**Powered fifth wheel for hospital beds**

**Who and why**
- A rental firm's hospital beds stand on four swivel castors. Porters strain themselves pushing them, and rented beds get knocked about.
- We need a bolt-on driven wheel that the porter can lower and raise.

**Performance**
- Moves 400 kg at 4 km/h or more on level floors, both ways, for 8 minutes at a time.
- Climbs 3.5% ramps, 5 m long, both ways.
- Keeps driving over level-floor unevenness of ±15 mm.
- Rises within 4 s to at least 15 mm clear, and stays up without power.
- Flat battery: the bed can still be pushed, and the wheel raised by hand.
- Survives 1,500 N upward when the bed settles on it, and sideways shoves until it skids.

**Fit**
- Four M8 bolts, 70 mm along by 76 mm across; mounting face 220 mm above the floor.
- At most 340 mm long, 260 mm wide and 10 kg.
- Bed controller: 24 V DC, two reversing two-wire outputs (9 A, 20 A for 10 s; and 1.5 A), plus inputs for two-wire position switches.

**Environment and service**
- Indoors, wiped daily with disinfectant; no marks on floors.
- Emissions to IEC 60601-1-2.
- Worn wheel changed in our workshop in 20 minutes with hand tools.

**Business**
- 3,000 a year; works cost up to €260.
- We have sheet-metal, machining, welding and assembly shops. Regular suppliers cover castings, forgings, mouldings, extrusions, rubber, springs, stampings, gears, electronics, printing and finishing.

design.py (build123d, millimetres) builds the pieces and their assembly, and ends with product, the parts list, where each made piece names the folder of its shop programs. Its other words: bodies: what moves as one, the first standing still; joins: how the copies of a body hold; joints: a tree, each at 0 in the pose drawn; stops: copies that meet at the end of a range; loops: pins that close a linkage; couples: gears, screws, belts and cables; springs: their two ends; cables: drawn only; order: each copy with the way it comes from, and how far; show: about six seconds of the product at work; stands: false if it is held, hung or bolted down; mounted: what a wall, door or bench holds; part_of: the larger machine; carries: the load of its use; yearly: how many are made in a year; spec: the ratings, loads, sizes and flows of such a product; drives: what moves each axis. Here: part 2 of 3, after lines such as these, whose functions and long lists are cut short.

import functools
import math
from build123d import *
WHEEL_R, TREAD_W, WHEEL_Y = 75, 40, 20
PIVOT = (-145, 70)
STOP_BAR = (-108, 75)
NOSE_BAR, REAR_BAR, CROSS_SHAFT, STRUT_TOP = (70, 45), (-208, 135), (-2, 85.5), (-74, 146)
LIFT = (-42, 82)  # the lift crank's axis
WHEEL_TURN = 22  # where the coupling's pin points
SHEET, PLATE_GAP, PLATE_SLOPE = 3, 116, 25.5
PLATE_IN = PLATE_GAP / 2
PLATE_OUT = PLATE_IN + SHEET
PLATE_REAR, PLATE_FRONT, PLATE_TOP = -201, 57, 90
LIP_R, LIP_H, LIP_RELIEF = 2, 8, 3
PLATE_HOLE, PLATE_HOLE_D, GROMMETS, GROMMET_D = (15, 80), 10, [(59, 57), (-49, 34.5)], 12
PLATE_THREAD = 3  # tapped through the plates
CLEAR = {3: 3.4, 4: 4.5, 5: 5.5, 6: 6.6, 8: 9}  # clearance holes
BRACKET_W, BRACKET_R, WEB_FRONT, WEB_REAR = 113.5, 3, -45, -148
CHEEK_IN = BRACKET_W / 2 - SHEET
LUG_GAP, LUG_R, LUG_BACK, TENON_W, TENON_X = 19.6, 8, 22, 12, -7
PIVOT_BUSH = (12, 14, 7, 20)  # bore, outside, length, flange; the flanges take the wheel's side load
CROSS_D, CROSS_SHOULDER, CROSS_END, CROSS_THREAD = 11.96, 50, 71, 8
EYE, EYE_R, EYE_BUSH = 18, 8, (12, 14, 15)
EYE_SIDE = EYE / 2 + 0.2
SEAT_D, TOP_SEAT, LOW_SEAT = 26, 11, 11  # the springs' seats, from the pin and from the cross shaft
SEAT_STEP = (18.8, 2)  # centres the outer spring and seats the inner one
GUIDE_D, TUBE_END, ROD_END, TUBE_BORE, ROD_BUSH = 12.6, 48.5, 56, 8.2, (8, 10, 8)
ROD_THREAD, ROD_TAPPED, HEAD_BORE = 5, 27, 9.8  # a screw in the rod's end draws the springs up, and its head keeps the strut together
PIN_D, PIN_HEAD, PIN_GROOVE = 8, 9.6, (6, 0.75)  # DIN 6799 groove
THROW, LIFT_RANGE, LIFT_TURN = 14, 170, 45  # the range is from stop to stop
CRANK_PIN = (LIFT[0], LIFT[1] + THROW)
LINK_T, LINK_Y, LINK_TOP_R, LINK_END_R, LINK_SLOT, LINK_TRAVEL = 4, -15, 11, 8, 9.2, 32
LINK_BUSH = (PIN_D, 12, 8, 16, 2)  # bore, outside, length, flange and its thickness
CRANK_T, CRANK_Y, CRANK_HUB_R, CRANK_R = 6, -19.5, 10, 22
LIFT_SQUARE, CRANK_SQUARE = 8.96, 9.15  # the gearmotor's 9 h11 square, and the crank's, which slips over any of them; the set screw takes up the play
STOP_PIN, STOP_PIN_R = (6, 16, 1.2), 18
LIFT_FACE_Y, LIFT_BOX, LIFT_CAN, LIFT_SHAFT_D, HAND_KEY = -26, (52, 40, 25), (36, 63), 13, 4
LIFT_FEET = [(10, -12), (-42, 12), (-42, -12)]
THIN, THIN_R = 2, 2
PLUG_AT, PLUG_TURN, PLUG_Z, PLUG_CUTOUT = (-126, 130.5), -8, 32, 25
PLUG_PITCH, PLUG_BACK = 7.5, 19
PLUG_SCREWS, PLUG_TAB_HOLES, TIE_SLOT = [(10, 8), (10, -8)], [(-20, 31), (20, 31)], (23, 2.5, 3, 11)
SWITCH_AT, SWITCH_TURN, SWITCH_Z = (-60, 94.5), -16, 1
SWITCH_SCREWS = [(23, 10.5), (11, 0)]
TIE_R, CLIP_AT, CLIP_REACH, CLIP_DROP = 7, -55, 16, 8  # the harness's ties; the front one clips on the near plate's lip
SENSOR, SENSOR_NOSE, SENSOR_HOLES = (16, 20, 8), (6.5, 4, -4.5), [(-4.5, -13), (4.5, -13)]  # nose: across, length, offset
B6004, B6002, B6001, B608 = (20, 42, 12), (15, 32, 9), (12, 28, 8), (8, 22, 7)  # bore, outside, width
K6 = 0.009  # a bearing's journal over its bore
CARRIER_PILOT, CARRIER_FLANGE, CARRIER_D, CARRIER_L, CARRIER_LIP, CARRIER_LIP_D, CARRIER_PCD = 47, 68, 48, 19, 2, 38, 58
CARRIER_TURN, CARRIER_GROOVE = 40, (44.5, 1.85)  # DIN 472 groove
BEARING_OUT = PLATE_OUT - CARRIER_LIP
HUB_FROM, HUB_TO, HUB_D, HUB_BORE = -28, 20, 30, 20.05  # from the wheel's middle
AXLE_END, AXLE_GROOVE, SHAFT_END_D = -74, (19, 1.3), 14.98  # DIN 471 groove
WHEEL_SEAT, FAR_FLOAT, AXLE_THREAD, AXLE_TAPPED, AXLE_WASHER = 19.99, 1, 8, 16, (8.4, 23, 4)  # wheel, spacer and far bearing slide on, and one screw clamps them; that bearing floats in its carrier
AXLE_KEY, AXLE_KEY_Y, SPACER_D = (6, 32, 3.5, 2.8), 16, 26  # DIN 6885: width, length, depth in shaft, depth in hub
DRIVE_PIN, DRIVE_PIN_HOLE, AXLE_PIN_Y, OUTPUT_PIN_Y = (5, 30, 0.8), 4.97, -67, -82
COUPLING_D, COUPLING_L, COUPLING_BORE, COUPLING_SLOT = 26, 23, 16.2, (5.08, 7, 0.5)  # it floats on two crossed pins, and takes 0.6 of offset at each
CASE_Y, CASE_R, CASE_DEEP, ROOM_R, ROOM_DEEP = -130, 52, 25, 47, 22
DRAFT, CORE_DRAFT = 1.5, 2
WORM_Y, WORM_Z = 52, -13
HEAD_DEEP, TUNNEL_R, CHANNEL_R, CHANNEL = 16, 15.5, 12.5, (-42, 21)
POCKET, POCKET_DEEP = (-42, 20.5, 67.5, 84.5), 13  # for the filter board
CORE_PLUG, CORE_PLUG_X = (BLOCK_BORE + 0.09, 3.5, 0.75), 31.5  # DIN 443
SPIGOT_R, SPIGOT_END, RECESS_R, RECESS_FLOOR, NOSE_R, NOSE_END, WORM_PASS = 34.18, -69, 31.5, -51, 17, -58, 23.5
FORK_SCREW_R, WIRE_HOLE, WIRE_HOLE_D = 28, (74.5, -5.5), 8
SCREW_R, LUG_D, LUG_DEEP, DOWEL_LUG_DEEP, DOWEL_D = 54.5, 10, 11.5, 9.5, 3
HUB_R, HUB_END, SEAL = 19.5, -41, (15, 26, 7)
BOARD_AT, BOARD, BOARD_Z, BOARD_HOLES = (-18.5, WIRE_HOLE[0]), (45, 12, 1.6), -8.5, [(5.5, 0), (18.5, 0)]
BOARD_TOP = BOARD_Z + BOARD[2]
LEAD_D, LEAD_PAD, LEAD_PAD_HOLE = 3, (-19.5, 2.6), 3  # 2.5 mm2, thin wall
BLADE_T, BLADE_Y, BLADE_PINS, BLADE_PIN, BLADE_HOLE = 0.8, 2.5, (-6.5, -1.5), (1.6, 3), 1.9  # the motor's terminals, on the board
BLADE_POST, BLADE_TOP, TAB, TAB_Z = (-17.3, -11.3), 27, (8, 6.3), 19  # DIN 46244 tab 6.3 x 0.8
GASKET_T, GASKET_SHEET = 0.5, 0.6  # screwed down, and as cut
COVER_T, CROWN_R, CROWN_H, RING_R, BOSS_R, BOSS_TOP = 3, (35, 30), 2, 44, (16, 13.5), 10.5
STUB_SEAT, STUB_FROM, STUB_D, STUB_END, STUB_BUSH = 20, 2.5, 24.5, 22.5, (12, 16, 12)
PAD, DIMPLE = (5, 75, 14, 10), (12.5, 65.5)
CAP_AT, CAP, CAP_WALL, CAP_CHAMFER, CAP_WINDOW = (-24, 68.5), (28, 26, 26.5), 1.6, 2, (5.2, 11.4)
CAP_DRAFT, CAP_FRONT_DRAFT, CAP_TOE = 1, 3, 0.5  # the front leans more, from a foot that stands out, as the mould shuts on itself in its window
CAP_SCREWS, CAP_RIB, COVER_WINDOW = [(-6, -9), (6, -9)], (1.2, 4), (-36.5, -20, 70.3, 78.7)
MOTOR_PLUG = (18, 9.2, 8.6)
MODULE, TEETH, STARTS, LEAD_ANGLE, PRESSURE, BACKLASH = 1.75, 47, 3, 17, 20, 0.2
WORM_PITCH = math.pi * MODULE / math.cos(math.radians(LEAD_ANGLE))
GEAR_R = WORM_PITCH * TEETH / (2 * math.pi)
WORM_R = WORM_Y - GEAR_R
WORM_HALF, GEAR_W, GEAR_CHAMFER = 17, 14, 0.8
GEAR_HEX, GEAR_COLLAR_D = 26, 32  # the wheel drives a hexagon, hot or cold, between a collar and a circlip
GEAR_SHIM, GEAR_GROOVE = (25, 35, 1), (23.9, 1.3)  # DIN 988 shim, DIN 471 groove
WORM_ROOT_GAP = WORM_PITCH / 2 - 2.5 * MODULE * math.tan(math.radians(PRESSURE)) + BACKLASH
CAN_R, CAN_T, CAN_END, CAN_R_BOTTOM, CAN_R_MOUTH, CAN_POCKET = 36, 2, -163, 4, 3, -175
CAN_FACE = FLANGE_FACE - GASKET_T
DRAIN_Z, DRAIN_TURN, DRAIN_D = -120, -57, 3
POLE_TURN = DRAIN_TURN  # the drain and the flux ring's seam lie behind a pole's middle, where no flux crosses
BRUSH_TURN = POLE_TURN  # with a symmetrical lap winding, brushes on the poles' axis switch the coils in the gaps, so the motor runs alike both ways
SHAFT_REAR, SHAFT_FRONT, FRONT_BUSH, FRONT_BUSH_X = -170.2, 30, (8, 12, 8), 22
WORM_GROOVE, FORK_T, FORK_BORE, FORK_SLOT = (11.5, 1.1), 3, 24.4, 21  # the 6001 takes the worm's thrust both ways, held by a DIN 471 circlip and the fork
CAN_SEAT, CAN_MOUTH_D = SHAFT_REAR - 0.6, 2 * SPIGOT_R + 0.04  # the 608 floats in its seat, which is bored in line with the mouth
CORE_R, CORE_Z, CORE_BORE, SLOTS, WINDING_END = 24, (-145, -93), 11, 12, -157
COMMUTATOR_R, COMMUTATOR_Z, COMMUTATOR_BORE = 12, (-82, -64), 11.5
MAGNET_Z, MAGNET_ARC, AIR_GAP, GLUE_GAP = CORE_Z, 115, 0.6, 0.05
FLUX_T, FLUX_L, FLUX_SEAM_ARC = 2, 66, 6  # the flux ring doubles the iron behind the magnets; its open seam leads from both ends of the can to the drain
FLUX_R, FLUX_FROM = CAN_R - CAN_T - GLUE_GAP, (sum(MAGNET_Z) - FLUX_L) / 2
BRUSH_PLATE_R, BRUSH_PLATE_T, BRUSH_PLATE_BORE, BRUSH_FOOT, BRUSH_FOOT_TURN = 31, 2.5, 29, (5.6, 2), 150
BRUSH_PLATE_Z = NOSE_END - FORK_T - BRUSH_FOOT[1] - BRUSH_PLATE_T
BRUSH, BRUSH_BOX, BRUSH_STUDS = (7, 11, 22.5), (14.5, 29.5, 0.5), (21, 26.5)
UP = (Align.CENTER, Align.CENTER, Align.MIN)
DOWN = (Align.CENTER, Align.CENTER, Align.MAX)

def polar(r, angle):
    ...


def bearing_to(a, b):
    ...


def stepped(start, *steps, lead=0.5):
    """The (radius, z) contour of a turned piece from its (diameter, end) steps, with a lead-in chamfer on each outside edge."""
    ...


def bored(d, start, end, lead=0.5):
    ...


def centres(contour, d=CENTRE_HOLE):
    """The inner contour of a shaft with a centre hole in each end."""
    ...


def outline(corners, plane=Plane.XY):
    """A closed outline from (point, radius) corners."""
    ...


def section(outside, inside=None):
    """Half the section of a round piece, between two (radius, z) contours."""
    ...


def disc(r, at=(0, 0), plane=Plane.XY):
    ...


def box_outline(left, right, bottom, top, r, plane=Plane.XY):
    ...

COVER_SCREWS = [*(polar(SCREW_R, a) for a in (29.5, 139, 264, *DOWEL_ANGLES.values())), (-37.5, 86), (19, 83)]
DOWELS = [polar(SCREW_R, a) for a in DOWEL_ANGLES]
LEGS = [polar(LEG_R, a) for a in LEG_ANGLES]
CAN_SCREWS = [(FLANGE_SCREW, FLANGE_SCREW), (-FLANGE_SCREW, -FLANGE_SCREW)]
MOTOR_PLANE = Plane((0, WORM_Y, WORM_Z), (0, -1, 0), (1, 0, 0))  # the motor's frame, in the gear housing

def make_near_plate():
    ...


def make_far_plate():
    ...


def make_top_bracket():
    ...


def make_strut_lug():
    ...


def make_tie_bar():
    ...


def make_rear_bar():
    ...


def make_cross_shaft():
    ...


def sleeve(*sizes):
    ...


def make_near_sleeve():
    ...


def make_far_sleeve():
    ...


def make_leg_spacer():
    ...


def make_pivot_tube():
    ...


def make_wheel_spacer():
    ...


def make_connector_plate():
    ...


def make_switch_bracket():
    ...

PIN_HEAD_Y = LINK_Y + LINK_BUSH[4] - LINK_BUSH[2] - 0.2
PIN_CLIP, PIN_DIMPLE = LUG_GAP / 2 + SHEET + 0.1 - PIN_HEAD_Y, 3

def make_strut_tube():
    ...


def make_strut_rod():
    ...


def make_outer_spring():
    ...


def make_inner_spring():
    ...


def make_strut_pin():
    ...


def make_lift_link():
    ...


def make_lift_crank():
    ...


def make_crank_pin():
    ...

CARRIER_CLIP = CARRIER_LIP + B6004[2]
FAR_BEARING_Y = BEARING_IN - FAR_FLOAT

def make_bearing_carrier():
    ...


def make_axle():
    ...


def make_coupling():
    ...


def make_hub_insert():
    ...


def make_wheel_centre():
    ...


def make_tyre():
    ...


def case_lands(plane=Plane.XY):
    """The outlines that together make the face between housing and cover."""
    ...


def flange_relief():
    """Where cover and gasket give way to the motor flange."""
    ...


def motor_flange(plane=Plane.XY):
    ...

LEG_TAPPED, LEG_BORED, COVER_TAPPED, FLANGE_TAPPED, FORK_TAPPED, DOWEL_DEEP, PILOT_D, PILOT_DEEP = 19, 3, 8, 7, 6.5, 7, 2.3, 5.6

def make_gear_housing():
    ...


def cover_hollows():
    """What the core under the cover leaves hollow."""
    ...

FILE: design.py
def cover_casting():
    with BuildPart() as cover:
        for land in case_lands():
            extrude(land, COVER_T, taper=2 * DRAFT)
        extrude(flange_relief(), COVER_T, taper=-2 * DRAFT, mode=Mode.SUBTRACT)
        top = COVER_T + CROWN_H
        revolve(outline([((0, 1), 0), ((RING_R + 1.5, 1), 0), ((RING_R + 1.5, COVER_T), 0), ((RING_R, COVER_T + 0.5), 0), ((CROWN_R[0], COVER_T + 0.5), 0), ((CROWN_R[1], top), 0),
                         ((BOSS_R[0], top), 1.5), ((BOSS_R[1], BOSS_TOP), 0.8), ((0, BOSS_TOP), 0)], Plane.XZ))
        x, y, w, h = PAD
        extrude(box_outline(x - w / 2, x + w / 2, y - h / 2, y + h / 2, 1, Plane.XY.offset(COVER_T)), 0.5, taper=15)
        with Locations((*DIMPLE, COVER_T)):
            Cone(1.4, 1.7, 1.5, align=DOWN, mode=Mode.SUBTRACT)
        add(cover_hollows(), mode=Mode.SUBTRACT)
    return cover.part


def make_gear_cover():
    with BuildPart() as cover:
        add(cover_casting())
        Hole(STUB_SEAT / 2)
        with Locations(*DOWELS):
            Hole(DOWEL_D / 2)
    return cover.part


def make_cover_gasket():
    with BuildPart() as gasket:
        with BuildSketch():
            add(case_lands())
            add([flange_relief(), disc(ROOM_R), box_outline(*CHANNEL, WORM_Y - CHANNEL_R, WORM_Y + CHANNEL_R, 1), box_outline(*POCKET, 2)], mode=Mode.SUBTRACT)
            add(case_lands()[2:])
            for points, d in ((COVER_SCREWS, CLEAR[4]), (DOWELS, DOWEL_D)):
                with Locations(*points):
                    Circle(d / 2, mode=Mode.SUBTRACT)
        extrude(amount=GASKET_SHEET)
    return gasket.part


def make_can_gasket():
    with BuildPart() as gasket:
        extrude(motor_flange(), GASKET_SHEET)
        Hole(SPIGOT_R + 0.3)
        with Locations(*CAN_SCREWS):
            Hole(CLEAR[4] / 2)
    return gasket.part


STUB = [*stepped(STUB_FROM, (STUB_SEAT + 0.05, BOSS_TOP), (STUB_D, STUB_END - 4), lead=0.3)[:-1], (11.5, STUB_END - 3.7), (10.5, STUB_END - 1), (9.5, STUB_END)]
STUB_BORE_END, STUB_CENTRE = STUB_FROM + STUB_BUSH[2] + 1, 4.5
STUB_BORE = [*bored(STUB_BUSH[1], STUB_FROM, 0, 0.3)[:2], (STUB_BUSH[1] / 2, STUB_BORE_END)]


def make_bearing_stub():
    with BuildPart() as stub:
        revolve(section(STUB, [*STUB_BORE, (0, STUB_BORE_END), (0, STUB_END - STUB_CENTRE / 2), (STUB_CENTRE / 2, STUB_END)]))
    return stub.part


GEAR_SEAT, GEAR_CORNERS, OUTPUT_JOURNAL = GEAR_HEX - 0.03, 29.5, (11.97, STUB_FROM + GASKET_T - 0.2)
GEAR_FROM, GEAR_TO = WORM_Z - GEAR_W / 2, WORM_Z + GEAR_W / 2
GEAR_CLIP, OUTPUT_END, OUTPUT_SEAT = GEAR_TO + GEAR_SHIM[2], CASE_Y - AXLE_END + 1, -ROOM_DEEP - B6002[2] - 0.5
OUTPUT = [(SHAFT_END_D / 2 - 0.75, OUTPUT_END), (SHAFT_END_D / 2, OUTPUT_END + 2),  # a long lead-in for the seal's lip
          *stepped(OUTPUT_END, (SHAFT_END_D, OUTPUT_SEAT), (B6002[0] + K6, -ROOM_DEEP), (20, 0.8 - ROOM_DEEP), (GEAR_COLLAR_D, GEAR_FROM), (GEAR_CORNERS, GEAR_TO - 0.2),
                   (GEAR_SHIM[0] - 0.03, GEAR_CLIP + 3.3), (18, OUTPUT_JOURNAL[1]), (OUTPUT_JOURNAL[0], 15), lead=0.3)[2:]]


def hexagon(across, z):
    with BuildSketch(Plane.XY.offset(z)) as sketch:
        RegularPolygon(across / 2, 6, major_radius=False)
    return sketch.sketch


def make_output_shaft():
    with BuildPart() as shaft:
        revolve(section(OUTPUT, centres(OUTPUT)))
        extrude(disc(GEAR_COLLAR_D, plane=Plane.XY.offset(GEAR_FROM)) - hexagon(GEAR_SEAT, GEAR_FROM), GEAR_W, mode=Mode.SUBTRACT)
        revolve(box_outline(GEAR_GROOVE[0] / 2, GEAR_SHIM[0], GEAR_CLIP, GEAR_CLIP + GEAR_GROOVE[1], 0, Plane.XZ), mode=Mode.SUBTRACT)
        extrude(disc(DRIVE_PIN_HOLE / 2, (0, CASE_Y - OUTPUT_PIN_Y), Plane.YZ), SHAFT_END_D, both=True, mode=Mode.SUBTRACT)
    return shaft.part


def make_worm_wheel():
    helix = math.radians(LEAD_ANGLE)
    pressure = math.atan(math.tan(math.radians(PRESSURE)) / math.cos(helix))
    base, root, tip = GEAR_R * math.cos(pressure), GEAR_R - 1.25 * MODULE, GEAR_R + MODULE
    involute = lambda a: math.tan(a) - a
    half = lambda r: math.degrees((WORM_PITCH - BACKLASH) / (4 * GEAR_R) + involute(pressure) - involute(math.acos(min(base / r, 1))))
    twist = math.degrees(GEAR_W * math.tan(helix) / GEAR_R)
    with BuildSketch(Plane.XY.offset(-GEAR_W / 2)) as teeth:
        with BuildLine():
            for k in range(TEETH):
                mid = 360 * k / TEETH - twist / 2
                for side in (-1, 1):
                    Spline(*[polar(r, mid + side * half(r)) for r in (root, root + 0.5, GEAR_R - 0.8, GEAR_R + 0.4, tip)])
                Line(polar(tip, mid - half(tip)), polar(tip, mid + half(tip)))
                Line(polar(root, mid + half(root)), polar(root, mid + 360 / TEETH - half(root)))
        make_face()
    with BuildPart() as wheel:
        add(Solid.extrude_linear_with_rotation(teeth.sketch.face(), (0, 0, 0), (0, 0, GEAR_W), twist))
        for side in (-1, 1):
            edge = [(tip - GEAR_CHAMFER - 1, GEAR_W / 2 + 1), (tip + 1, GEAR_W / 2 + 1), (tip + 1, GEAR_W / 2 - GEAR_CHAMFER - 1)]
            revolve(outline([((r, side * z), 0) for r, z in edge], Plane.XZ), mode=Mode.SUBTRACT)
        extrude(hexagon(GEAR_HEX, 0), GEAR_W, both=True, mode=Mode.SUBTRACT)
    return wheel.part


CORE_SEAT, COMMUTATOR_SEAT, WORM_COLLAR, WORM_NECK, WORM_JOURNAL = CORE_BORE + 0.04, COMMUTATOR_BORE + 0.04, (16, -46), 13, (7.97, 19.5)
WORM = stepped(SHAFT_REAR, (B608[0] + K6, SHAFT_REAR + B608[2]), (CORE_SEAT, CORE_Z[1]), (COMMUTATOR_SEAT, COMMUTATOR_Z[1]), (B6001[0] + K6, NOSE_END + B6001[2]), WORM_COLLAR,
               (WORM_NECK, -WORM_HALF), (2 * (WORM_R + MODULE), WORM_HALF), (WORM_NECK, WORM_JOURNAL[1]), (WORM_JOURNAL[0], SHAFT_FRONT))


def make_worm_shaft():
    lead, root, over = STARTS * WORM_PITCH, WORM_R - 1.25 * MODULE, WORM_R + MODULE + 0.3
    flare = WORM_ROOT_GAP / 2 + (over - root) * math.tan(math.radians(PRESSURE))
    with BuildPart() as turn:
        with BuildLine():
            Helix(lead, lead, WORM_R)
        with BuildSketch(Plane.XZ):
            Polygon((root, -WORM_ROOT_GAP / 2), (over, -flare), (over, flare), (root, WORM_ROOT_GAP / 2), align=None)
        sweep(is_frenet=True)
    with BuildPart() as shaft:
        revolve(section(WORM, centres(WORM)))
        revolve(box_outline(WORM_GROOVE[0] / 2, B6001[0], NOSE_END - WORM_GROOVE[1], NOSE_END, 0, Plane.XZ), mode=Mode.SUBTRACT)
        for k in range(-2 * STARTS, STARTS + 1):
            with Locations((0, 0, k * WORM_PITCH)):
                add(turn.part, mode=Mode.SUBTRACT)
    return shaft.part


def can_contour(inside):
    """(radius, z) corners of the can's inner or outer skin, from the flange to the axis."""
    t = 0 if inside else CAN_T
    wall, pocket, bottom = CAN_R - CAN_T + t, B608[1] / 2 - 0.25 + t, CAN_END + CAN_T - t
    return [((60, CAN_FACE - t), 0), ((wall, CAN_FACE - t), CAN_R_MOUTH + CAN_T - t), ((wall, bottom), CAN_R_BOTTOM + t), ((pocket, bottom), 2 + CAN_T - t), ((pocket, CAN_POCKET - t), 2 + t), ((0, CAN_POCKET - t), 0)]


def make_motor_can():
    with BuildPart() as can:
        revolve(outline(can_contour(True) + can_contour(False)[::-1], Plane.XZ))
        extrude(motor_flange(), CAN_POCKET - 5, mode=Mode.INTERSECT)
        with Locations((0, 0, CAN_SEAT)):
            Cylinder(B608[1] / 2, CAN_FACE - CAN_SEAT, align=UP, mode=Mode.SUBTRACT)
        with Locations((0, 0, CAN_FACE)):
            Cylinder(CAN_MOUTH_D / 2, CAN_FACE - SPIGOT_END + 1, align=DOWN, mode=Mode.SUBTRACT)
        with Locations(*CAN_SCREWS):
            Hole(CLEAR[4] / 2)
        extrude(disc(DRAIN_D / 2, plane=Plane((0, 0, DRAIN_Z), z_dir=polar(1, DRAIN_TURN))), CAN_R + 1, mode=Mode.SUBTRACT)
    return can.part


def make_flux_ring():
    with BuildPart() as liner:
        with BuildSketch(Plane.XZ.rotated((0, 0, FLUX_SEAM_ARC / 2))):
            with Locations((FLUX_R - FLUX_T, 0)):
                Rectangle(FLUX_T, FLUX_L, align=Align.MIN)
        revolve(revolution_arc=360 - FLUX_SEAM_ARC)
    return liner.part


BRUSH_WIRES = (WORM_Y - WIRE_HOLE[0], WORM_Z - WIRE_HOLE[1])
FORK_SCREWS, BRUSH_FEET = ([polar(FORK_SCREW_R, turn + a) for a in (0, 180)] for turn in (0, BRUSH_FOOT_TURN))


def fork_outline():
    with BuildSketch() as fork:
        Circle(BRUSH_PLATE_R)
        Circle(FORK_BORE / 2, mode=Mode.SUBTRACT)
        Rectangle(FORK_SLOT, 2 * BRUSH_PLATE_R, align=(Align.CENTER, Align.MAX), mode=Mode.SUBTRACT)
        with Locations(BRUSH_WIRES):
            Circle(WIRE_HOLE_D / 2 + 0.5, mode=Mode.SUBTRACT)
    return fork.sketch


def make_bearing_fork():
    with BuildPart() as fork:
        extrude(fork_outline(), FORK_T)
        with Locations(*FORK_SCREWS):
            Hole(1.6)
        with Locations(*BRUSH_FEET):
            Hole(1.5)  # M3
    return fork.part


def make_brush_plate():
    foot, high = BRUSH_FOOT
    with BuildPart() as plate:
        extrude(disc(BRUSH_PLATE_R), BRUSH_PLATE_T, taper=1)
        with Locations(*[(*at, BRUSH_PLATE_T) for at in BRUSH_FEET]):
            Cone(foot / 2, foot / 2 - 0.05, high, align=UP)
        with Locations(*BRUSH_FEET):
            Hole(1.6)
        Hole(BRUSH_PLATE_BORE / 2)
        with Locations(*[polar(r, BRUSH_TURN + a) for a in (0, 180) for r in BRUSH_STUDS]):
            Hole(1.5)
        with Locations(BRUSH_WIRES):
            Hole(WIRE_HOLE_D / 2 - 0.5)
        with BuildSketch():  # notches, through which the fork's screws are driven
            with PolarLocations(FORK_SCREW_R + 2, 2):
                SlotCenterToCenter(4, 7)
        extrude(amount=BRUSH_PLATE_T, mode=Mode.SUBTRACT)
    return plate.part


def cap_outline(inset):
    back, x, y, c = inset - CAP[0] / 2, CAP[0] / 2 + CAP_TOE - inset, CAP[1] / 2 - inset, CAP_CHAMFER - inset / 2
    return outline([((back, -y), 1), ((x - c, -y), 0), ((x, c - y), 0), ((x, y - c), 0), ((x - c, y), 0), ((back, y), 1)])


def cap_body(inset):
    """The cap, solid up to its outer skin or to a skin that far inside it."""
    with BuildPart() as body:
        extrude(cap_outline(inset), CAP[2] - inset, taper=CAP_DRAFT)
        draft(body.faces().sort_by(Axis.X)[-1], Plane.XY, CAP_FRONT_DRAFT)
        draft(body.faces().sort_by(Axis.X)[-3:-1], Plane.XY, (CAP_DRAFT + CAP_FRONT_DRAFT) / math.sqrt(2))  # the chamfers keep their width
    return body.part


def make_terminal_cap():
    w, d, h = CAP
    (y, wide), roof, post = CAP_WINDOW, h - CAP_WALL, BOARD_AT[0] + BLADE_POST[1] - CAP_AT[0] + 0.2
    with BuildPart() as cap:
        add(cap_body(0))
        add(cap_body(CAP_WALL), mode=Mode.SUBTRACT)
        with Locations(*CAP_SCREWS):
            Cone(2.8, 3.1, h - 1, align=UP)
            Cone(PILOT_D / 2 + 0.05, PILOT_D / 2 - 0.2, h - 3, align=UP, mode=Mode.SUBTRACT)
        extrude(box_outline(w / 2 - 5, w / 2 + 3, y - wide / 2, y + wide / 2, 0), roof, taper=CAP_DRAFT, mode=Mode.SUBTRACT)
        extrude(box_outline(post, post + CAP_RIB[0], 0, d / 2 - 1, 0, Plane.XY.offset(roof)), -CAP_RIB[1], taper=CAP_DRAFT)  # the terminals stand between this rib and the wall
    return cap.part


def make_filter_board():
    with BuildPart() as board:
        Box(*BOARD, align=UP)
        with Locations(*BOARD_HOLES):
            Hole(1.6)
        for side in (-1, 1):
            with Locations((LEAD_PAD[0], side * LEAD_PAD[1])):
                Hole(LEAD_PAD_HOLE / 2)
            with Locations(*[(x, side * BLADE_Y) for x in BLADE_PINS]):
                Hole(BLADE_HOLE / 2)
    return board.part


def terminal_outline():
    """x along the board, y up from its top: a foot on two pins, a post that leans back over the choke, and the tab."""
    (back, front), (length, width), top, tab, knee = BLADE_POST, TAB, BLADE_TOP - BOARD_TOP, TAB_Z - BOARD_TOP, 4
    heel, toe, tip = BLADE_PINS[0] - 1.7, BLADE_PINS[1] + 1.7, front + length
    with BuildSketch() as blade:
        Polygon((heel, 0), (toe, 0), (toe, knee), (front, knee + toe - front), (front, tab - width / 2), (tip - 1, tab - width / 2), (tip, tab + 1 - width / 2), (tip, tab - 1 + width / 2),
                (tip - 1, tab + width / 2), (front, tab + width / 2), (front, top - 1), (front - 1, top), (back + 1, top), (back, top - 1), (back, knee + front - back), (front, knee),
                (heel, knee), align=None)
        with Locations(*[(x, 0) for x in BLADE_PINS]):
            Rectangle(*BLADE_PIN, align=(Align.CENTER, Align.MAX))
    return blade.sketch


def make_motor_terminal():
    with BuildPart() as terminal:
        extrude(terminal_outline(), BLADE_T)
    return terminal.part


# ---------------------------------------------------------------- bought parts


def make_armature_core():
    with BuildPart() as core:
        with BuildSketch(Plane.XY.offset(CORE_Z[0])):
            Circle(CORE_R)
            Circle(CORE_BORE / 2, mode=Mode.SUBTRACT)
            with PolarLocations(0, SLOTS):
                Polygon((11, -1.2), (21.5, -3.8), (22.5, -1), (25, -1), (25, 1), (22.5, 1), (21.5, 3.8), (11, 1.2), align=None, mode=Mode.SUBTRACT)
        extrude(amount=CORE_Z[1] - CORE_Z[0])
    return core.part


def make_armature_winding():
    with BuildPart() as winding:
        with BuildSketch(Plane.XY.offset(CORE_Z[0])):
            with PolarLocations(0, SLOTS):
                Polygon((11.3, -1), (21, -3.4), (21, 3.4), (11.3, 1), align=None)
        extrude(amount=CORE_Z[1] - CORE_Z[0])
        for z, end in ((CORE_Z[0], WINDING_END), (CORE_Z[1], COMMUTATOR_Z[0])):
            revolve(outline([((7, z), 0), ((22, z), 0), ((21, end), 8), ((7, end), 0)], Plane.XZ))
    return winding.part


def make_commutator():
    low, high = COMMUTATOR_Z
    with BuildPart() as commutator:
        revolve(section(stepped(low, (2 * COMMUTATOR_R + 3, low + 2.5), (2 * COMMUTATOR_R, high)), bored(COMMUTATOR_BORE, low, high, 0.2)))
        with Locations((0, 0, low)):
            with PolarLocations(COMMUTATOR_R + 1, SLOTS, 15):
                Box(4, 0.6, high - low, align=UP, mode=Mode.SUBTRACT)
    return commutator.part


def make_magnet():
    with BuildPart() as magnet:
        revolve(box_outline(CORE_R + AIR_GAP, FLUX_R - FLUX_T - GLUE_GAP, *MAGNET_Z, 1, Plane.XZ), revolution_arc=MAGNET_ARC)
    return magnet.part


def make_brush_box():
    inner, outer, wall = BRUSH_BOX
    w, h = BRUSH[0] + 0.2, BRUSH[1] + 0.2
    with BuildPart() as box:
        extrude(box_outline(-w / 2 - wall, w / 2 + wall, inner, outer, 0), -h - 2 * wall)
        extrude(box_outline(-w / 2, w / 2, inner, outer - wall, 0, Plane.XY.offset(-wall)), -h, mode=Mode.SUBTRACT)
        with Locations(*[(0, r) for r in BRUSH_STUDS]):
            Cylinder(1.45, BRUSH_PLATE_T, align=UP)
            with Locations((0, 0, BRUSH_PLATE_T)):
                Cone(2.1, 1.7, 0.6, align=UP)  # the stud, peened over
    return box.part


def make_carbon_brush():
    w, h, back = BRUSH
    with BuildPart() as brush:
        extrude(box_outline(-w / 2, w / 2, 8, back, 0, Plane.XY.offset(-BRUSH_BOX[2] - 0.1)), -h)
        Hole(COMMUTATOR_R)
    return brush.part


def make_brush_spring():
    with BuildPart() as spring:
        with BuildSketch(Plane((0, BRUSH[2], -BRUSH_BOX[2] - 0.1 - BRUSH[1] / 2), z_dir=(0, 1, 0))):
            Circle(3)
            Circle(2.5, mode=Mode.SUBTRACT)
        extrude(amount=BRUSH_BOX[1] - BRUSH_BOX[2] - BRUSH[2])
    return spring.part


LIFT_FOOT_Z = PLATE_IN + LIFT_FACE_Y
CRANK_SWITCH = -CRANK_R - 1 - SENSOR_NOSE[1], 6 - SENSOR_NOSE[2]  # on the lift gearbox, a nose on each side of the stop pin and outside the crank's sweep
CRANK_SWITCHES = [Location((*CRANK_SWITCH, 0), (0, 0, -90)) * Rot(0, 180, 0), Location((CRANK_SWITCH[0], -CRANK_SWITCH[1], -SENSOR[2]), (0, 0, -90))]  # down, up
CRANK_SWITCH_HOLES = [tuple((at * Pos(*p)).position)[:2] for at in CRANK_SWITCHES for p in SENSOR_HOLES]
STOP_PIN_IN = STOP_PIN[1] + LIFT_FACE_Y - CRANK_Y


def make_lift_motor():
    back, wide, thick = LIFT_BOX
    with BuildPart() as motor:
        extrude(outline([((-back, -wide / 2), 3), ((wide / 2, -wide / 2), wide / 2 - 0.5), ((wide / 2, wide / 2), wide / 2 - 0.5), ((-back, wide / 2), 3)]), thick)
        with Locations(Plane((-back + 1, 0, thick - LIFT_CAN[0] / 2), z_dir=(-1, 0, 0))):
            Cylinder(LIFT_CAN[0] / 2 - 0.5, LIFT_CAN[1], align=UP)
            Cylinder(6, LIFT_CAN[1] + 3, align=UP)
        extrude(Plane((-back + 1, 0, thick - LIFT_CAN[0] / 2), z_dir=(-1, 0, 0)) * hexagon(HAND_KEY, LIFT_CAN[1] + 3), -6, mode=Mode.SUBTRACT)  # a key winds the wheel up without power
        with Locations((-25, -wide / 2, thick / 2)):
            Box(14, 12, 10)  # the plug's socket
        with Locations(*[(*p, LIFT_FOOT_Z) for p in LIFT_FEET]):
            Cylinder(4.5, LIFT_FOOT_Z - thick + 1, align=DOWN)
            Cylinder(2.5, 11, align=DOWN, mode=Mode.SUBTRACT)
        with Locations(*CRANK_SWITCH_HOLES):
            Cylinder(1.5, 8, align=UP, mode=Mode.SUBTRACT)
        with Locations((-STOP_PIN_R, 0)):
            Cylinder((STOP_PIN[0] - 0.03) / 2, STOP_PIN_IN + 1, align=UP, mode=Mode.SUBTRACT)
        Cylinder(LIFT_SHAFT_D / 2 + 0.03, 20.2, align=UP, mode=Mode.SUBTRACT)
    return motor.part


def make_lift_motor_shaft():
    shoulder = LIFT_FACE_Y - CRANK_Y + CRANK_T
    with BuildPart() as shaft:
        with Locations((0, 0, shoulder)):
            Cylinder(LIFT_SHAFT_D / 2, 20 - shoulder, align=UP)
            Box(LIFT_SQUARE, LIFT_SQUARE, CRANK_T, align=DOWN)
        chamfer(shaft.faces().sort_by(Axis.Z)[0].edges(), 0.4)
    return shaft.part


def make_proximity_switch():
    w, length, t = SENSOR
    with BuildPart() as switch:
        extrude(box_outline(-w / 2, w / 2, -length, 0, 1), t)
        extrude(disc(SENSOR_NOSE[0] / 2, (SENSOR_NOSE[2], t / 2), Plane.XZ), -SENSOR_NOSE[1])
        with Locations(*SENSOR_HOLES):
            Hole(1.6)
    return switch.part


def make_plug_housing():
    side = PLUG_CUTOUT - 0.2
    with BuildPart() as plug:
        extrude(box_outline(-side / 2, side / 2, -side / 2, side / 2, 1, Plane.XY.offset(-10)), PLUG_BACK + 10)
        for x, z, length in ((-7.5, 0, 9), (0, 5, 7), (7.5, 0, 9)):  # latches on the outer side
            extrude(outline([((side / 2 - 1, z), 0), ((side / 2 + 3, z), 1), ((side / 2 + 3, z + length), 2.5), ((side / 2 - 1, z + length), 0)], Plane.YZ.offset(x)), 3, both=True)
        with Locations((0, 0, 0)):
            Box(side + 5, 6, 3, align=UP)
        with BuildSketch(Plane.XZ):  # barbs behind the panel
            Polygon((-side / 2, -THIN - 4), (side / 2, -THIN - 4), (side / 2 + 0.7, -THIN - 0.1), (-side / 2 - 0.7, -THIN - 0.1), align=None)
        extrude(amount=3, both=True)
        with Locations((0, 0, -10)):
            Box(side - 2.4, side - 2.4, 14, align=UP, mode=Mode.SUBTRACT)
            with GridLocations(PLUG_PITCH, PLUG_PITCH, 3, 3):
                with Locations((0, 0, 5)):
                    Cylinder(1.1, 9, align=UP)
    return plug.part


def make_plug_seal():
    with BuildPart() as seal:
        extrude(box_outline(-13, 13, -13, 13, 4, Plane.XY.offset(PLUG_BACK)), 5)
        fillet(seal.faces().sort_by(Axis.Z)[-1].edges(), 1)
        extrude(box_outline(-10.5, 10.5, -10.5, 10.5, 2.5, Plane.XY.offset(PLUG_BACK + 4)), 1, mode=Mode.SUBTRACT)
        with GridLocations(PLUG_PITCH, PLUG_PITCH, 3, 3):
            Hole(1.9)
    return seal.part


def make_grommet():
    with BuildPart() as grommet:
        revolve(outline([((4, 2), 0.4), ((8, 2), 0.8), ((8, 0), 0), ((GROMMET_D / 2, 0), 0), ((GROMMET_D / 2, -SHEET), 0), ((6.9, -SHEET), 0), ((5.8, -SHEET - 2.5), 0), ((4, -SHEET - 2.5), 0.4)], Plane.XZ))
    return grommet.part


def make_flange_lead_bush():
    return ring(2 * LEAD_D + 0.8, WIRE_HOLE_D - 0.1, POCKET[0] - NOSE_END + FORK_T + 1, 0.2)  # through the flange and the fork


def make_motor_plug():
    length, wide, high = MOTOR_PLUG
    with BuildPart() as plug:
        extrude(box_outline(-wide / 2, wide / 2, -high / 2, high / 2, 0.8), length)
        with Locations((-wide / 2, 0)):
            Box(2, 2, length, align=UP)  # the key, which enters the cap's window one way only
        with Locations((-BLADE_Y, 0), (BLADE_Y, 0)):
            Box(BLADE_T - 0.06, TAB[1], TAB[0] + 1, align=UP, mode=Mode.SUBTRACT)
    return plug.part


def make_core_plug():
    d, high, t = CORE_PLUG
    with BuildPart() as plug:
        revolve(outline([((0, 0), 0), ((d / 2, 0), 1.2), ((d / 2, high), 0), ((d / 2 - t, high), 0), ((d / 2 - t, t), 0.45), ((0, t), 0)], Plane.XZ))
    return plug.part


def cable_tie(edge_clip):
    with BuildPart() as tie:
        Cylinder(TIE_R + 1, 2.5)
        with Locations((0, -TIE_R - 2.3)):
            Box(4.5, 4.5, 4.6)
        if edge_clip:
            with Locations((CLIP_REACH, -CLIP_DROP)):
                Box(CLIP_REACH, SHEET + 2.4, 6, align=(Align.MAX, Align.CENTER, Align.CENTER))
                Box(LIP_H - LIP_R - SHEET, SHEET - 0.04, 6, align=(Align.MAX, Align.CENTER, Align.CENTER), mode=Mode.SUBTRACT)
        Hole(TIE_R)
    return tie.part


def ring(bore, outside, width, lead=0.5):
    return sleeve(outside, bore, width, lead)


def inner_ring(bore, outside, width):
    return ring(bore, bore + 0.32 * (outside - bore), width)


def outer_ring(bore, outside, width):
    gap, seal = bore / 2 + 0.16 * (outside - bore) + 0.1, outside / 2 - 0.12 * (outside - bore)
    with BuildPart() as race:
        revolve(section(stepped(0, (outside, width)), [(seal, 0), (seal, 0.4), (gap, 0.4), (gap, width - 0.4), (seal, width - 0.4), (seal, width)]))
    return race.part


def flanged_bush(bore, outside, length, flange, t=1):
    with BuildPart() as bush:
        revolve(section(stepped(t - length, (outside, 0), (flange, t), lead=0.25), bored(bore, t - length, t, 0.3)))
    return bush.part


def make_shaft_seal():
    r, big, w = SEAL[0] / 2, SEAL[1] / 2, SEAL[2]
    with BuildPart() as seal:
        revolve(outline([(p, 0) for p in ((r + 1.5, 0), (big - 0.5, 0), (big, 0.7), (big, w - 0.7), (big - 0.4, w), (big - 1.5, w), (big - 1.5, 2), (r + 2.2, 2), (r + 2.5, w - 0.5), (r + 1.5, w - 0.5), (r - 0.04, 5), (r + 1.4, 2))], Plane.XZ))
    return seal.part


def shaft_circlip(groove, thick, back, lug):
    r = groove / 2
    with BuildPart() as clip:
        with BuildSketch():
            with Locations((0, 0.2 * back)):
                Circle(r + 0.8 * back)
            with Locations((0, -r / 2)):
                Rectangle(2.4 * lug, r / 2 + lug - 0.4, align=(Align.CENTER, Align.MAX))
            Circle(r, mode=Mode.SUBTRACT)
            Rectangle(0.6 * lug, 2 * r + lug, align=(Align.CENTER, Align.MAX), mode=Mode.SUBTRACT)
            with Locations((-0.75 * lug, -r - lug / 3), (0.75 * lug, -r - lug / 3)):
                Circle(lug / 5, mode=Mode.SUBTRACT)
        extrude(amount=thick)
    return clip.part


def make_bore_circlip():
    r = CARRIER_GROOVE[0] / 2
    with BuildPart() as clip:
        with BuildSketch():
            Circle(r)
            with Locations((0, -0.8)):
                Circle(r - 3.3, mode=Mode.SUBTRACT)
            with Locations((-5.5, -18.3), (5.5, -18.3)):
                Circle(2.8)
                Circle(1.25, mode=Mode.SUBTRACT)
            Rectangle(7, r, align=(Align.CENTER, Align.MAX), mode=Mode.SUBTRACT)
        extrude(amount=1.75)
    return clip.part


def make_pin_circlip():
    with BuildPart() as clip:
        with BuildSketch():
            Circle(PIN_GROOVE[0])
            Circle(PIN_GROOVE[0] / 2, mode=Mode.SUBTRACT)
            Rectangle(2 * PIN_GROOVE[0], 5.3, align=(Align.MAX, Align.CENTER), mode=Mode.SUBTRACT)
        extrude(amount=PIN_GROOVE[1] - 0.05)
    return clip.part


def dowel_pin(d, length, lead):
    with BuildPart() as pin:
        with Locations((0, 0, lead)):
            Cylinder(d / 2, length - lead, align=UP)
        fillet(pin.edges().sort_by(Axis.Z)[-1], 0.08 * d)  # the end that is struck
        Cone(d / 2 - lead * math.tan(math.radians(15)), d / 2, lead, align=UP)
    return pin.part


def parallel_key(key):
    with BuildPart() as part:
        with BuildSketch():
            SlotOverall(key[1], key[0])
        extrude(amount=key[0])
    return part.part


def spring_pin(d, length):
    with BuildPart() as pin:
        revolve(section(stepped(-length, (d, 0), lead=d / 10), [(0.3 * d, -length), (0.3 * d, 0)]))
        Box(0.12 * d, d, length, align=(Align.CENTER, Align.MAX, Align.MAX), mode=Mode.SUBTRACT)
    return pin.part


def socket_screw(d, length):
    head, key = {3: (5.5, 2.5), 4: (7, 3), 5: (8.5, 4), 6: (10, 5), 8: (13, 6)}[d]
    with BuildPart() as screw:
        revolve(section([*stepped(-length, (d, 0), lead=d / 10)[:2], (d / 2, 0), (head / 2, 0), (head / 2, 0.9 * d), (head / 2 - 0.1 * d, d)]))
        extrude(hexagon(key, d), -0.55 * d, mode=Mode.SUBTRACT)
    return screw.part


def round_head_screw(d, length, head, high, key=0):
    with BuildPart() as screw:
        revolve(outline([((0, -length), 0), ((0.4 * d, -length), 0), ((d / 2, 0.1 * d - length), 0), ((d / 2, 0), 0), ((head / 2, 0), 0), ((head / 2, 0.8 * high), 0.6 * high), ((0.22 * head, high), 0), ((0, high), 0)], Plane.XZ))
        if key:
            extrude(hexagon(key, high), -0.6 * high, mode=Mode.SUBTRACT)
        else:
            with Locations(Location((0, 0, high)), Location((0, 0, high), (0, 0, 90))):
                Box(0.55 * head, 0.12 * head, 0.6 * high, align=DOWN, mode=Mode.SUBTRACT)
    return screw.part


def set_screw(d, length):
    with BuildPart() as screw:
        revolve(section(stepped(-length, (d, 0), lead=d / 15)))
        extrude(hexagon(d / 2, 0), -0.4 * length, mode=Mode.SUBTRACT)
    return screw.part


def nut(d, across, high, flange=0):
    with BuildPart() as part:
        extrude(hexagon(across, 0), high)
        Cone(0.475 * across + 1.7 * high, 0.475 * across, high, align=UP, mode=Mode.INTERSECT)
        if flange:
            revolve(section([(flange / 2, 0), (flange / 2, 1.2), (across / 2 - 0.1, 2.3)]))
        Hole(d / 2)
        Cone(d / 2 + 0.1 * d, d / 2, 0.1 * d, align=UP, mode=Mode.SUBTRACT)
    return part.part


# ---------------------------------------------------------------- assembly


def spot(at, y):
    return [at[0], y, WHEEL_R + at[1]]


def near(at, y, turn=0):
    """A piece with its z toward the near side, and its x and y as X and Z."""
    return Location(Plane(spot(at, y), (1, 0, 0), (0, -1, 0))) * Rot(0, 0, turn)


def far(at, y, turn=0):
    """A piece with its z toward the far side."""
    return Location(Plane(spot(at, y), (1, 0, 0), (0, 1, 0))) * Rot(0, 0, turn)


AXIS = (0, 0)
FLIP = Rot(180, 0, 0)
OUTPUT_TURN = -90 - WHEEL_TURN
CASE = near(AXIS, CASE_Y)
COVER = CASE * Pos(0, 0, GASKET_T)

MOTOR_PLUG_AT = CASE * Location(Plane((BOARD_AT[0] + BLADE_POST[1], BOARD_AT[1], TAB_Z), (0, 1, 0), (1, 0, 0)))
SQUEEZED = Pos(0, 0, (GASKET_T - GASKET_SHEET) / 2)
MOTOR = CASE * Location(MOTOR_PLANE)
ARMATURE_AT = MOTOR * Rot(0, 0, (OUTPUT_TURN - 90) * TEETH / STARTS)  # in mesh with the worm wheel
BRUSH_PLATE_AT = MOTOR * Pos(0, 0, BRUSH_PLATE_Z)
BRUSHES = [BRUSH_PLATE_AT * Rot(0, 0, BRUSH_TURN + a) for a in (-90, 90)]
WHEEL = far(AXIS, WHEEL_Y, WHEEL_TURN)
OUTPUT_AT = near(AXIS, CASE_Y, OUTPUT_TURN)
CARRIERS = [far(AXIS, -PLATE_OUT, -CARRIER_TURN), near(AXIS, PLATE_OUT, CARRIER_TURN)]
STRUT_WAY = Vector(CROSS_SHAFT[0] - STRUT_TOP[0], 0, CROSS_SHAFT[1] - STRUT_TOP[1]).normalized()
TUBE_AT = Location(Plane(spot(STRUT_TOP, 0), (0, 1, 0), STRUT_WAY))
ROD_AT = Location(Plane(spot(CROSS_SHAFT, 0), (0, 1, 0), -STRUT_WAY))
STRUT_PIN_AT = far(STRUT_TOP, PIN_HEAD_Y)
LIFT_AT = near(LIFT, LIFT_FACE_Y, LIFT_TURN)
CRANK_AT = near(LIFT, CRANK_Y, 90)
PLUG_PLATE = near(PLUG_AT, -PLATE_OUT, PLUG_TURN)
PLUG = PLUG_PLATE * Location(Plane((0, 0, PLUG_Z), (0, 1, 0), (1, 0, 0)))
SWITCH_PLATE = near(SWITCH_AT, -PLATE_OUT, SWITCH_TURN)
ARM_SWITCH = SWITCH_PLATE * Location(Plane((-THIN - SENSOR[2], 0, SWITCH_Z), (0, 1, 0), (1, 0, 0))) * Pos(0, 0, SENSOR[2]) * FLIP
TIES = [Location(Plane((-65, -87, 196.5), (-0.12, 1, 0), (1, 0.12, -0.14))),
        near(AXIS, -PLATE_OUT - LIP_R - CLIP_REACH, -PLATE_SLOPE) * Pos(CLIP_AT, PLATE_TOP - SHEET / 2 + CLIP_DROP) * Rot(0, 90, 0)]
ARM_BARS = (PIVOT, STOP_BAR, NOSE_BAR)

if __name__ == "__main__":
    lug, tie_bar, carrier, leg_spacer, magnet = make_strut_lug(), make_tie_bar(), make_bearing_carrier(), make_leg_spacer(), make_magnet()
    pivot_bush, switch, terminal, drive_pin = flanged_bush(*PIVOT_BUSH), make_proximity_switch(), make_motor_terminal(), dowel_pin(*DRIVE_PIN)
    brush_box, brush, brush_spring = make_brush_box(), make_carbon_brush(), make_brush_spring()
    axle_inner, axle_outer, dowel = inner_ring(*B6004), outer_ring(*B6004), spring_pin(DOWEL_D, 10)
    bar_screw, leg_screw, carrier_screw, lift_screw = socket_screw(6, 16), socket_screw(6, 30), socket_screw(PLATE_THREAD, 6), socket_screw(5, 12)
    switch_screw, bracket_screw, plate_screw = socket_screw(3, 14), socket_screw(PLATE_THREAD, 5), round_head_screw(PLATE_THREAD, 5, 5.7, 1.65, 2)
    cover_screw, can_screw, brush_screw = round_head_screw(4, 10, 8, 3.1), round_head_screw(4, 8, 8, 3.1), round_head_screw(3, 8, 5.6, 2.4)
    board_screw, cap_screw = round_head_screw(2.9, 6.5, 5.5, 2.4), round_head_screw(2.9, 9.5, 5.5, 2.4)
    flange_nut, switch_nut = nut(8, 13, 8, 17.9), nut(3, 5.5, 2.4)
    assembly = Compound(children=[
        Pos(0, 0, WHEEL_R) * make_top_bracket(),  # Top bracket-1
        *[near(STRUT_TOP, y) * lug for y in (-LUG_GAP / 2, LUG_GAP / 2 + SHEET)],  # Strut lug
        far(PIVOT, -BRACKET_W / 2) * make_pivot_tube(),  # Pivot tube-1
        *[at * pivot_bush for at in (near(PIVOT, -BRACKET_W / 2), far(PIVOT, BRACKET_W / 2))],  # Pivot bush
        far(REAR_BAR, -CHEEK_IN) * make_rear_bar(),  # Rear bar-1
        *[at * bar_screw for at in (near(REAR_BAR, -BRACKET_W / 2), far(REAR_BAR, BRACKET_W / 2))],  # Bar screw
        STRUT_PIN_AT * make_strut_pin(),  # Strut pin-1
        STRUT_PIN_AT * Pos(0, 0, PIN_CLIP) * make_pin_circlip(),  # Pin circlip-1
        TUBE_AT * make_strut_tube(),  # Strut tube-1
        TUBE_AT * Pos(0, 0, TUBE_END - ROD_BUSH[2]) * ring(*ROD_BUSH, 0.25),  # Rod bush-1
        TUBE_AT * Pos(0, 0, TOP_SEAT) * make_outer_spring(),  # Outer spring-1
        TUBE_AT * Pos(0, 0, TOP_SEAT + SEAT_STEP[1]) * make_inner_spring(),  # Inner spring-1
        ROD_AT * make_strut_rod(),  # Strut rod-1
        ROD_AT * Pos(0, 0, ROD_END) * round_head_screw(ROD_THREAD, 25, 9.5, 2.75, 3),  # Rod screw-1
        far(CROSS_SHAFT, -EYE_BUSH[2] / 2) * ring(*EYE_BUSH, 0.25),  # Eye bush-1
        near(STRUT_TOP, LINK_Y, bearing_to(STRUT_TOP, CRANK_PIN)) * make_lift_link(),  # Lift link-1
        far(STRUT_TOP, LINK_Y) * flanged_bush(*LINK_BUSH),  # Link bush-1
        near(AXIS, -PLATE_IN, -PLATE_SLOPE) * make_near_plate(),  # Near plate-1
        near(AXIS, PLATE_IN, -PLATE_SLOPE) * make_far_plate(),  # Far plate-1
        *[far(at, -PLATE_IN) * tie_bar for at in ARM_BARS],  # Tie bar
        *[near(at, -PLATE_OUT) * bar_screw for at in (*ARM_BARS, CROSS_SHAFT)],  # Bar screw
        *[far(at, PLATE_OUT) * bar_screw for at in ARM_BARS],  # Bar screw
        far(CROSS_SHAFT, 0) * make_cross_shaft(),  # Cross shaft-1
        far(CROSS_SHAFT, -PLATE_IN) * make_near_sleeve(),  # Near sleeve-1
        far(CROSS_SHAFT, EYE_SIDE) * make_far_sleeve(),  # Far sleeve-1
        *[far(CROSS_SHAFT, y) * flange_nut for y in (CROSS_SHOULDER, PLATE_OUT)],  # Flange nut
        *[at * carrier for at in CARRIERS],  # Bearing carrier
        *[at * Rot(0, 0, a) * Pos(CARRIER_PCD / 2, 0, 2 * SHEET) * carrier_screw for at in CARRIERS for a in (0, 120, 240)],  # Carrier screw
        *[far(AXIS, y) * axle_outer for y in (-BEARING_OUT, FAR_BEARING_Y)],  # Axle bearing outer
        *[far(AXIS, y) * axle_inner for y in (-BEARING_OUT, FAR_BEARING_Y)],  # Axle bearing inner
        CARRIERS[0] * Pos(0, 0, CARRIER_CLIP) * make_bore_circlip(),  # Carrier circlip-1
        far(AXIS, 0, WHEEL_TURN) * make_axle(),  # Axle-1
        far(AXIS, AXLE_KEY_Y, WHEEL_TURN) * Pos(B6004[0] / 2 - AXLE_KEY[2], 0) * Rot(0, 90, 0) * parallel_key(AXLE_KEY),  # Wheel key-1
        WHEEL * make_hub_insert(),  # Hub insert-1
        WHEEL * make_wheel_centre(),  # Wheel centre-1
        WHEEL * make_tyre(),  # Tyre-1
        WHEEL * Pos(0, 0, HUB_TO) * make_wheel_spacer(),  # Wheel spacer-1
        near(AXIS, -BEARING_OUT) * shaft_circlip(AXLE_GROOVE[0], 1.2, 2.6, 4),  # Axle circlip-1
        far(AXIS, FAR_BEARING_Y + B6004[2]) * ring(*AXLE_WASHER, 0.15),  # Axle washer-1
        far(AXIS, FAR_BEARING_Y + B6004[2] + AXLE_WASHER[2]) * socket_screw(AXLE_THREAD, 16),  # Axle screw-1
        far(AXIS, (AXLE_PIN_Y + OUTPUT_PIN_Y - COUPLING_L) / 2, WHEEL_TURN) * make_coupling(),  # Coupling-1
        *[at * Pos(DRIVE_PIN[1] / 2, 0) * Rot(0, -90, 0) * drive_pin for at in (far(AXIS, AXLE_PIN_Y, WHEEL_TURN), near(AXIS, OUTPUT_PIN_Y, OUTPUT_TURN))],  # Coupling pin
        CASE * make_gear_housing(),  # Gear housing-1
        *[near(at, -PLATE_OUT) * leg_spacer for at in LEGS],  # Leg spacer
        *[far(at, -PLATE_IN) * leg_screw for at in LEGS],  # Leg screw
        CASE * SQUEEZED * make_cover_gasket(),  # Cover gasket-1
        COVER * make_gear_cover(),  # Gear cover-1
        *[COVER * Pos(*at, COVER_T) * cover_screw for at in COVER_SCREWS],  # Cover screw
        *[COVER * Pos(*at, COVER_T) * dowel for at in DOWELS],  # Cover pin
        COVER * make_bearing_stub(),  # Bearing stub-1
        COVER * Pos(0, 0, STUB_FROM) * ring(*STUB_BUSH, 0.4),  # Stub bush-1
        COVER * Pos(*CAP_AT, COVER_T) * make_terminal_cap(),  # Terminal cap-1
        *[COVER * Pos(*CAP_AT) * Pos(*at) * FLIP * cap_screw for at in CAP_SCREWS],  # Cap screw
        CASE * Pos(*BOARD_AT, BOARD_Z) * make_filter_board(),  # Filter board-1
        *[CASE * Pos(*BOARD_AT, BOARD_Z) * Pos(*at, BOARD[2]) * board_screw for at in BOARD_HOLES],  # Board screw
        *[CASE * Pos(*BOARD_AT, BOARD_TOP) * Pos(0, side * BLADE_Y + BLADE_T / 2) * Rot(90, 0, 0) * terminal for side in (1, -1)],  # Motor terminal
        MOTOR_PLUG_AT * make_motor_plug(),  # Motor plug-1
        CASE * Pos(0, 0, HUB_END) * make_shaft_seal(),  # Shaft seal-1
        CASE * Pos(0, 0, -ROOM_DEEP - B6002[2]) * outer_ring(*B6002),  # Output bearing outer-1
        CASE * Pos(0, 0, -ROOM_DEEP - B6002[2]) * inner_ring(*B6002),  # Output bearing inner-1
        OUTPUT_AT * make_output_shaft(),  # Output shaft-1
        OUTPUT_AT * Pos(0, 0, WORM_Z) * make_worm_wheel(),  # Worm wheel-1
        OUTPUT_AT * Pos(0, 0, GEAR_TO) * ring(*GEAR_SHIM, 0.15),  # Gear shim-1
        OUTPUT_AT * Pos(0, 0, GEAR_CLIP) * shaft_circlip(GEAR_GROOVE[0], 1.2, 3, 4.4),  # Gear circlip-1
        ARMATURE_AT * make_worm_shaft(),  # Worm shaft-1
        ARMATURE_AT * make_armature_core(),  # Armature core-1
        ARMATURE_AT * make_armature_winding(),  # Armature winding-1
        ARMATURE_AT * make_commutator(),  # Commutator-1
        MOTOR * Pos(0, 0, NOSE_END) * FLIP * shaft_circlip(WORM_GROOVE[0], 1, 1.8, 3.3),  # Worm circlip-1
        MOTOR * Pos(0, 0, NOSE_END - FORK_T) * make_bearing_fork(),  # Bearing fork-1
        *[MOTOR * Pos(*at, NOSE_END - FORK_T) * FLIP * brush_screw for at in FORK_SCREWS],  # Fork screw
        MOTOR * Pos(0, 0, CORE_PLUG_X) * make_core_plug(),  # Core plug-1
        MOTOR * Pos(0, 0, FRONT_BUSH_X) * ring(*FRONT_BUSH, 0.4),  # Worm bush-1
        MOTOR * Pos(0, 0, NOSE_END) * outer_ring(*B6001),  # Worm bearing outer-1
        MOTOR * Pos(0, 0, NOSE_END) * inner_ring(*B6001),  # Worm bearing inner-1
        MOTOR * Pos(0, 0, SHAFT_REAR) * outer_ring(*B608),  # Rear bearing outer-1
        MOTOR * Pos(0, 0, SHAFT_REAR) * inner_ring(*B608),  # Rear bearing inner-1
        BRUSH_PLATE_AT * make_brush_plate(),  # Brush plate-1
        *[BRUSH_PLATE_AT * Pos(*at) * FLIP * brush_screw for at in BRUSH_FEET],  # Brush plate screw
        *[at * brush_box for at in BRUSHES],  # Brush box
        *[at * brush for at in BRUSHES],  # Carbon brush
        *[at * brush_spring for at in BRUSHES],  # Brush spring
        MOTOR * Pos(0, 0, CAN_FACE) * SQUEEZED * make_can_gasket(),  # Can gasket-1
        MOTOR * make_motor_can(),  # Motor can-1
        MOTOR * Pos(0, 0, FLUX_FROM) * Rot(0, 0, POLE_TURN) * make_flux_ring(),  # Flux ring-1
        *[MOTOR * Rot(0, 0, POLE_TURN + a - MAGNET_ARC / 2) * magnet for a in (0, 180)],  # Magnet
        *[MOTOR * Pos(*at, CAN_FACE - CAN_T) * FLIP * can_screw for at in CAN_SCREWS],  # Can screw
        LIFT_AT * make_lift_motor(),  # Lift motor-1
        near(LIFT, LIFT_FACE_Y, 90) * make_lift_motor_shaft(),  # Lift motor shaft-1
        *[LIFT_AT * Pos(*at, LIFT_FOOT_Z + SHEET) * lift_screw for at in LIFT_FEET],  # Lift motor screw
        CRANK_AT * make_lift_crank(),  # Lift crank-1
        CRANK_AT * Pos(0, -LIFT_SQUARE / 2 - 5, CRANK_T / 2) * Rot(90, 0, 0) * set_screw(3, 5),  # Crank set screw-1
        near(CRANK_PIN, CRANK_Y + LINK_T + 0.7) * make_crank_pin(),  # Crank pin-1
        LIFT_AT * Pos(-STOP_PIN_R, 0, STOP_PIN_IN) * FLIP * dowel_pin(*STOP_PIN),  # Stop pin-1
        *[at * switch for at in (LIFT_AT * CRANK_SWITCHES[0], ARM_SWITCH, LIFT_AT * CRANK_SWITCHES[1])],  # Proximity switch
        *[LIFT_AT * Pos(*at, -SENSOR[2]) * FLIP * switch_screw for at in CRANK_SWITCH_HOLES],  # Switch screw
        *[ARM_SWITCH * Pos(*at, -THIN) * FLIP * switch_screw for at in SENSOR_HOLES],  # Switch screw
        *[ARM_SWITCH * Pos(*at, SENSOR[2]) * switch_nut for at in SENSOR_HOLES],  # Switch nut
        SWITCH_PLATE * make_switch_bracket(),  # Switch bracket-1
        *[SWITCH_PLATE * Pos(*at, THIN) * bracket_screw for at in SWITCH_SCREWS],  # Switch bracket screw
        PLUG_PLATE * make_connector_plate(),  # Connector plate-1
        *[PLUG_PLATE * Pos(*at, THIN) * plate_screw for at in PLUG_SCREWS],  # Connector plate screw
        PLUG * make_plug_housing(),  # Plug housing-1
        PLUG * make_plug_seal(),  # Plug seal-1
        *[near(at, -PLATE_OUT) * make_grommet() for at in GROMMETS],  # Grommet
        MOTOR * Pos(*BRUSH_WIRES, POCKET[0]) * FLIP * make_flange_lead_bush(),  # Flange lead bush-1
        TIES[0] * cable_tie(False),  # Cable tie-1
        TIES[1] * cable_tie(True),  # Clip tie-1
    ])


def made(name, material, finish, **more):
    return {name: {"folder": name.lower().replace(" ", "_"), "material": material, "finish": finish, **more}}


def bought(names, what, **more):
    return {name: {"bought": what, **more} for name in names.split(", ")}


def thread(d, start, end, male=False):
    return {"male": male, "d": d, "pitch": {3: 0.5, 4: 0.7, 5: 0.8, 6: 1, 8: 1.25, 10: 1.5}[d], "from": list(start), "to": list(end)}


def copies(name, *numbers):
    return [f"{name}-{n}" for n in numbers]


def put(what, way=None, travel=0, **more):
    step = {"put": [what] if isinstance(what, str) else what, **more}
    return step | {"from": list(way), "travel": travel} if way else step


def rings(name, n=1):
    return [f"{name} outer-{n}", f"{name} inner-{n}"]


def point(place, *at):
    return list((place * Pos(*at)).position)


def way_of(place, *along):
    return list((place * Pos(*along)).position - place.position)


def via(place, at, along=(0, 0, 1)):
    return point(place, *at), way_of(place, *along)


def cable(d, colour, *stations):
    """A lead on the arm through (point, direction) stations."""
    return {"d": d, "finish": f"{colour} plastic", "through": [["arm", list(at), list(Vector(*way).normalized())] for at, way in stations]}


def pole(row, column):
    return via(PLUG, (row * PLUG_PITCH, column * PLUG_PITCH, PLUG_BACK))


def motor_leads(side, colour):
    """One pole of the drive motor: from the sleeve's end to the motor's plug, and from the filter board to a brush."""
    (x, y), beside = BOARD_AT, side * (LEAD_D / 2 + 0.1)
    through = [via(CASE, (at, y + beside, WIRE_HOLE[1]), (-1, 0, 0)) for at in (POCKET[0] - 2, BRUSH_PLATE_Z + 1)]
    around = via(MOTOR, (-23, 5, -74), (0.3, 1, -0.1)) if side > 0 else via(MOTOR, (-11, -17, -75), (1, -0.55, 0))
    return [cable(LEAD_D, colour, via(MOTOR_PLUG_AT, (beside, 0, MOTOR_PLUG[0] + 8), (0, 0, -1)), via(MOTOR_PLUG_AT, (side * BLADE_Y, 0, MOTOR_PLUG[0]), (0, 0, -1))),
            cable(LEAD_D, colour, via(CASE, (x + LEAD_PAD[0], y + side * LEAD_PAD[1], BOARD_TOP), (-1, -0.2 * side, 0.6)), *through, around,
                  via(BRUSHES[side > 0], (-side * (BRUSH[0] / 2 + 0.6), sum(BRUSH_BOX[:2]) / 2, -7), (side, 0, 0)))]


def crank_switch_lead(at, *stations):
    """From the grommet to the outer side of a switch on the lift gearbox."""
    return cable(1.6, "black", (spot(GROMMETS[1], -PLATE_IN), FAR), *stations, via(LIFT_AT * at, (SENSOR[0] / 2, -15, SENSOR[2] / 2), (-1, 0, 0)))


NEAR, FAR, FRONT, REAR, ABOVE, BELOW = (0, -1, 0), (0, 1, 0), (1, 0, 0), (-1, 0, 0), (0, 0, 1), (0, 0, -1)
FREE_CUTTING, ZINC, BLACK, RED = "free-cutting steel 11SMnPb30", "zinc steel", "blackened steel", "#d8383f"
LIFT_UNIT = "self-locking worm gear motor 24 V 1.5 A 8 rpm, 12 N m, gears 20 N m peak, built-in current limiter 1.5 A both ways, square shaft 9 mm, 4 mm hexagon socket for winding by hand"
BRUSH_UNIT = "motor carbon brush 7 x 11 x 11, 12 A, with 3 N spring in a brass holder"
PLUG_UNIT = "9-pole latching panel connector, 20 A a pole, with wire seal"
SWITCH_X = way_of(SWITCH_PLATE, 1, 0, 0)

product = {
    "name": "Powered fifth wheel for beds and carts",
    "yearly": 3000,
    "part_of": "hospital bed",
    "stands": False,
    "mounted": ["Top bracket-1"],
    "pieces": {
        **made("Top bracket", "structural steel S355", ZINC), **made("Strut lug", "mild steel S235", ZINC), **made("Pivot tube", "mild steel S235", ZINC),
        **made("Near plate", "structural steel S355", ZINC), **made("Far plate", "structural steel S355", ZINC),
        **made("Connector plate", "structural steel S355", ZINC), **made("Switch bracket", "steel DC01", ZINC),
        **made("Tie bar", FREE_CUTTING, ZINC), **made("Rear bar", FREE_CUTTING, ZINC), **made("Cross shaft", "steel C45", ZINC),
        **made("Near sleeve", FREE_CUTTING, ZINC), **made("Far sleeve", FREE_CUTTING, ZINC),
        **made("Leg spacer", FREE_CUTTING, ZINC), **made("Wheel spacer", FREE_CUTTING, ZINC),
        **made("Strut tube", FREE_CUTTING, ZINC), **made("Strut rod", FREE_CUTTING, ZINC), **made("Strut pin", "steel C45", ZINC),
        **made("Outer spring", "spring steel", "#8a8785 steel"), **made("Inner spring", "spring steel", "#8a8785 steel"),
        **made("Lift link", "structural steel S355", BLACK), **made("Lift crank", "structural steel S355", BLACK), **made("Crank pin", "alloy steel 42CrMo4", ZINC),
        **made("Bearing carrier", FREE_CUTTING, BLACK), **made("Axle", "steel C45", BLACK), **made("Coupling", "steel C45", BLACK),
        **made("Hub insert", FREE_CUTTING, ZINC), **made("Wheel centre", "PA6-GF30", "#85817f plastic"), **made("Tyre", "TPU", "#a39f9d plastic"),
        **made("Gear housing", "aluminium A380", "#9d9b98 cast aluminium"), **made("Gear cover", "aluminium A380", "#9d9b98 cast aluminium"),
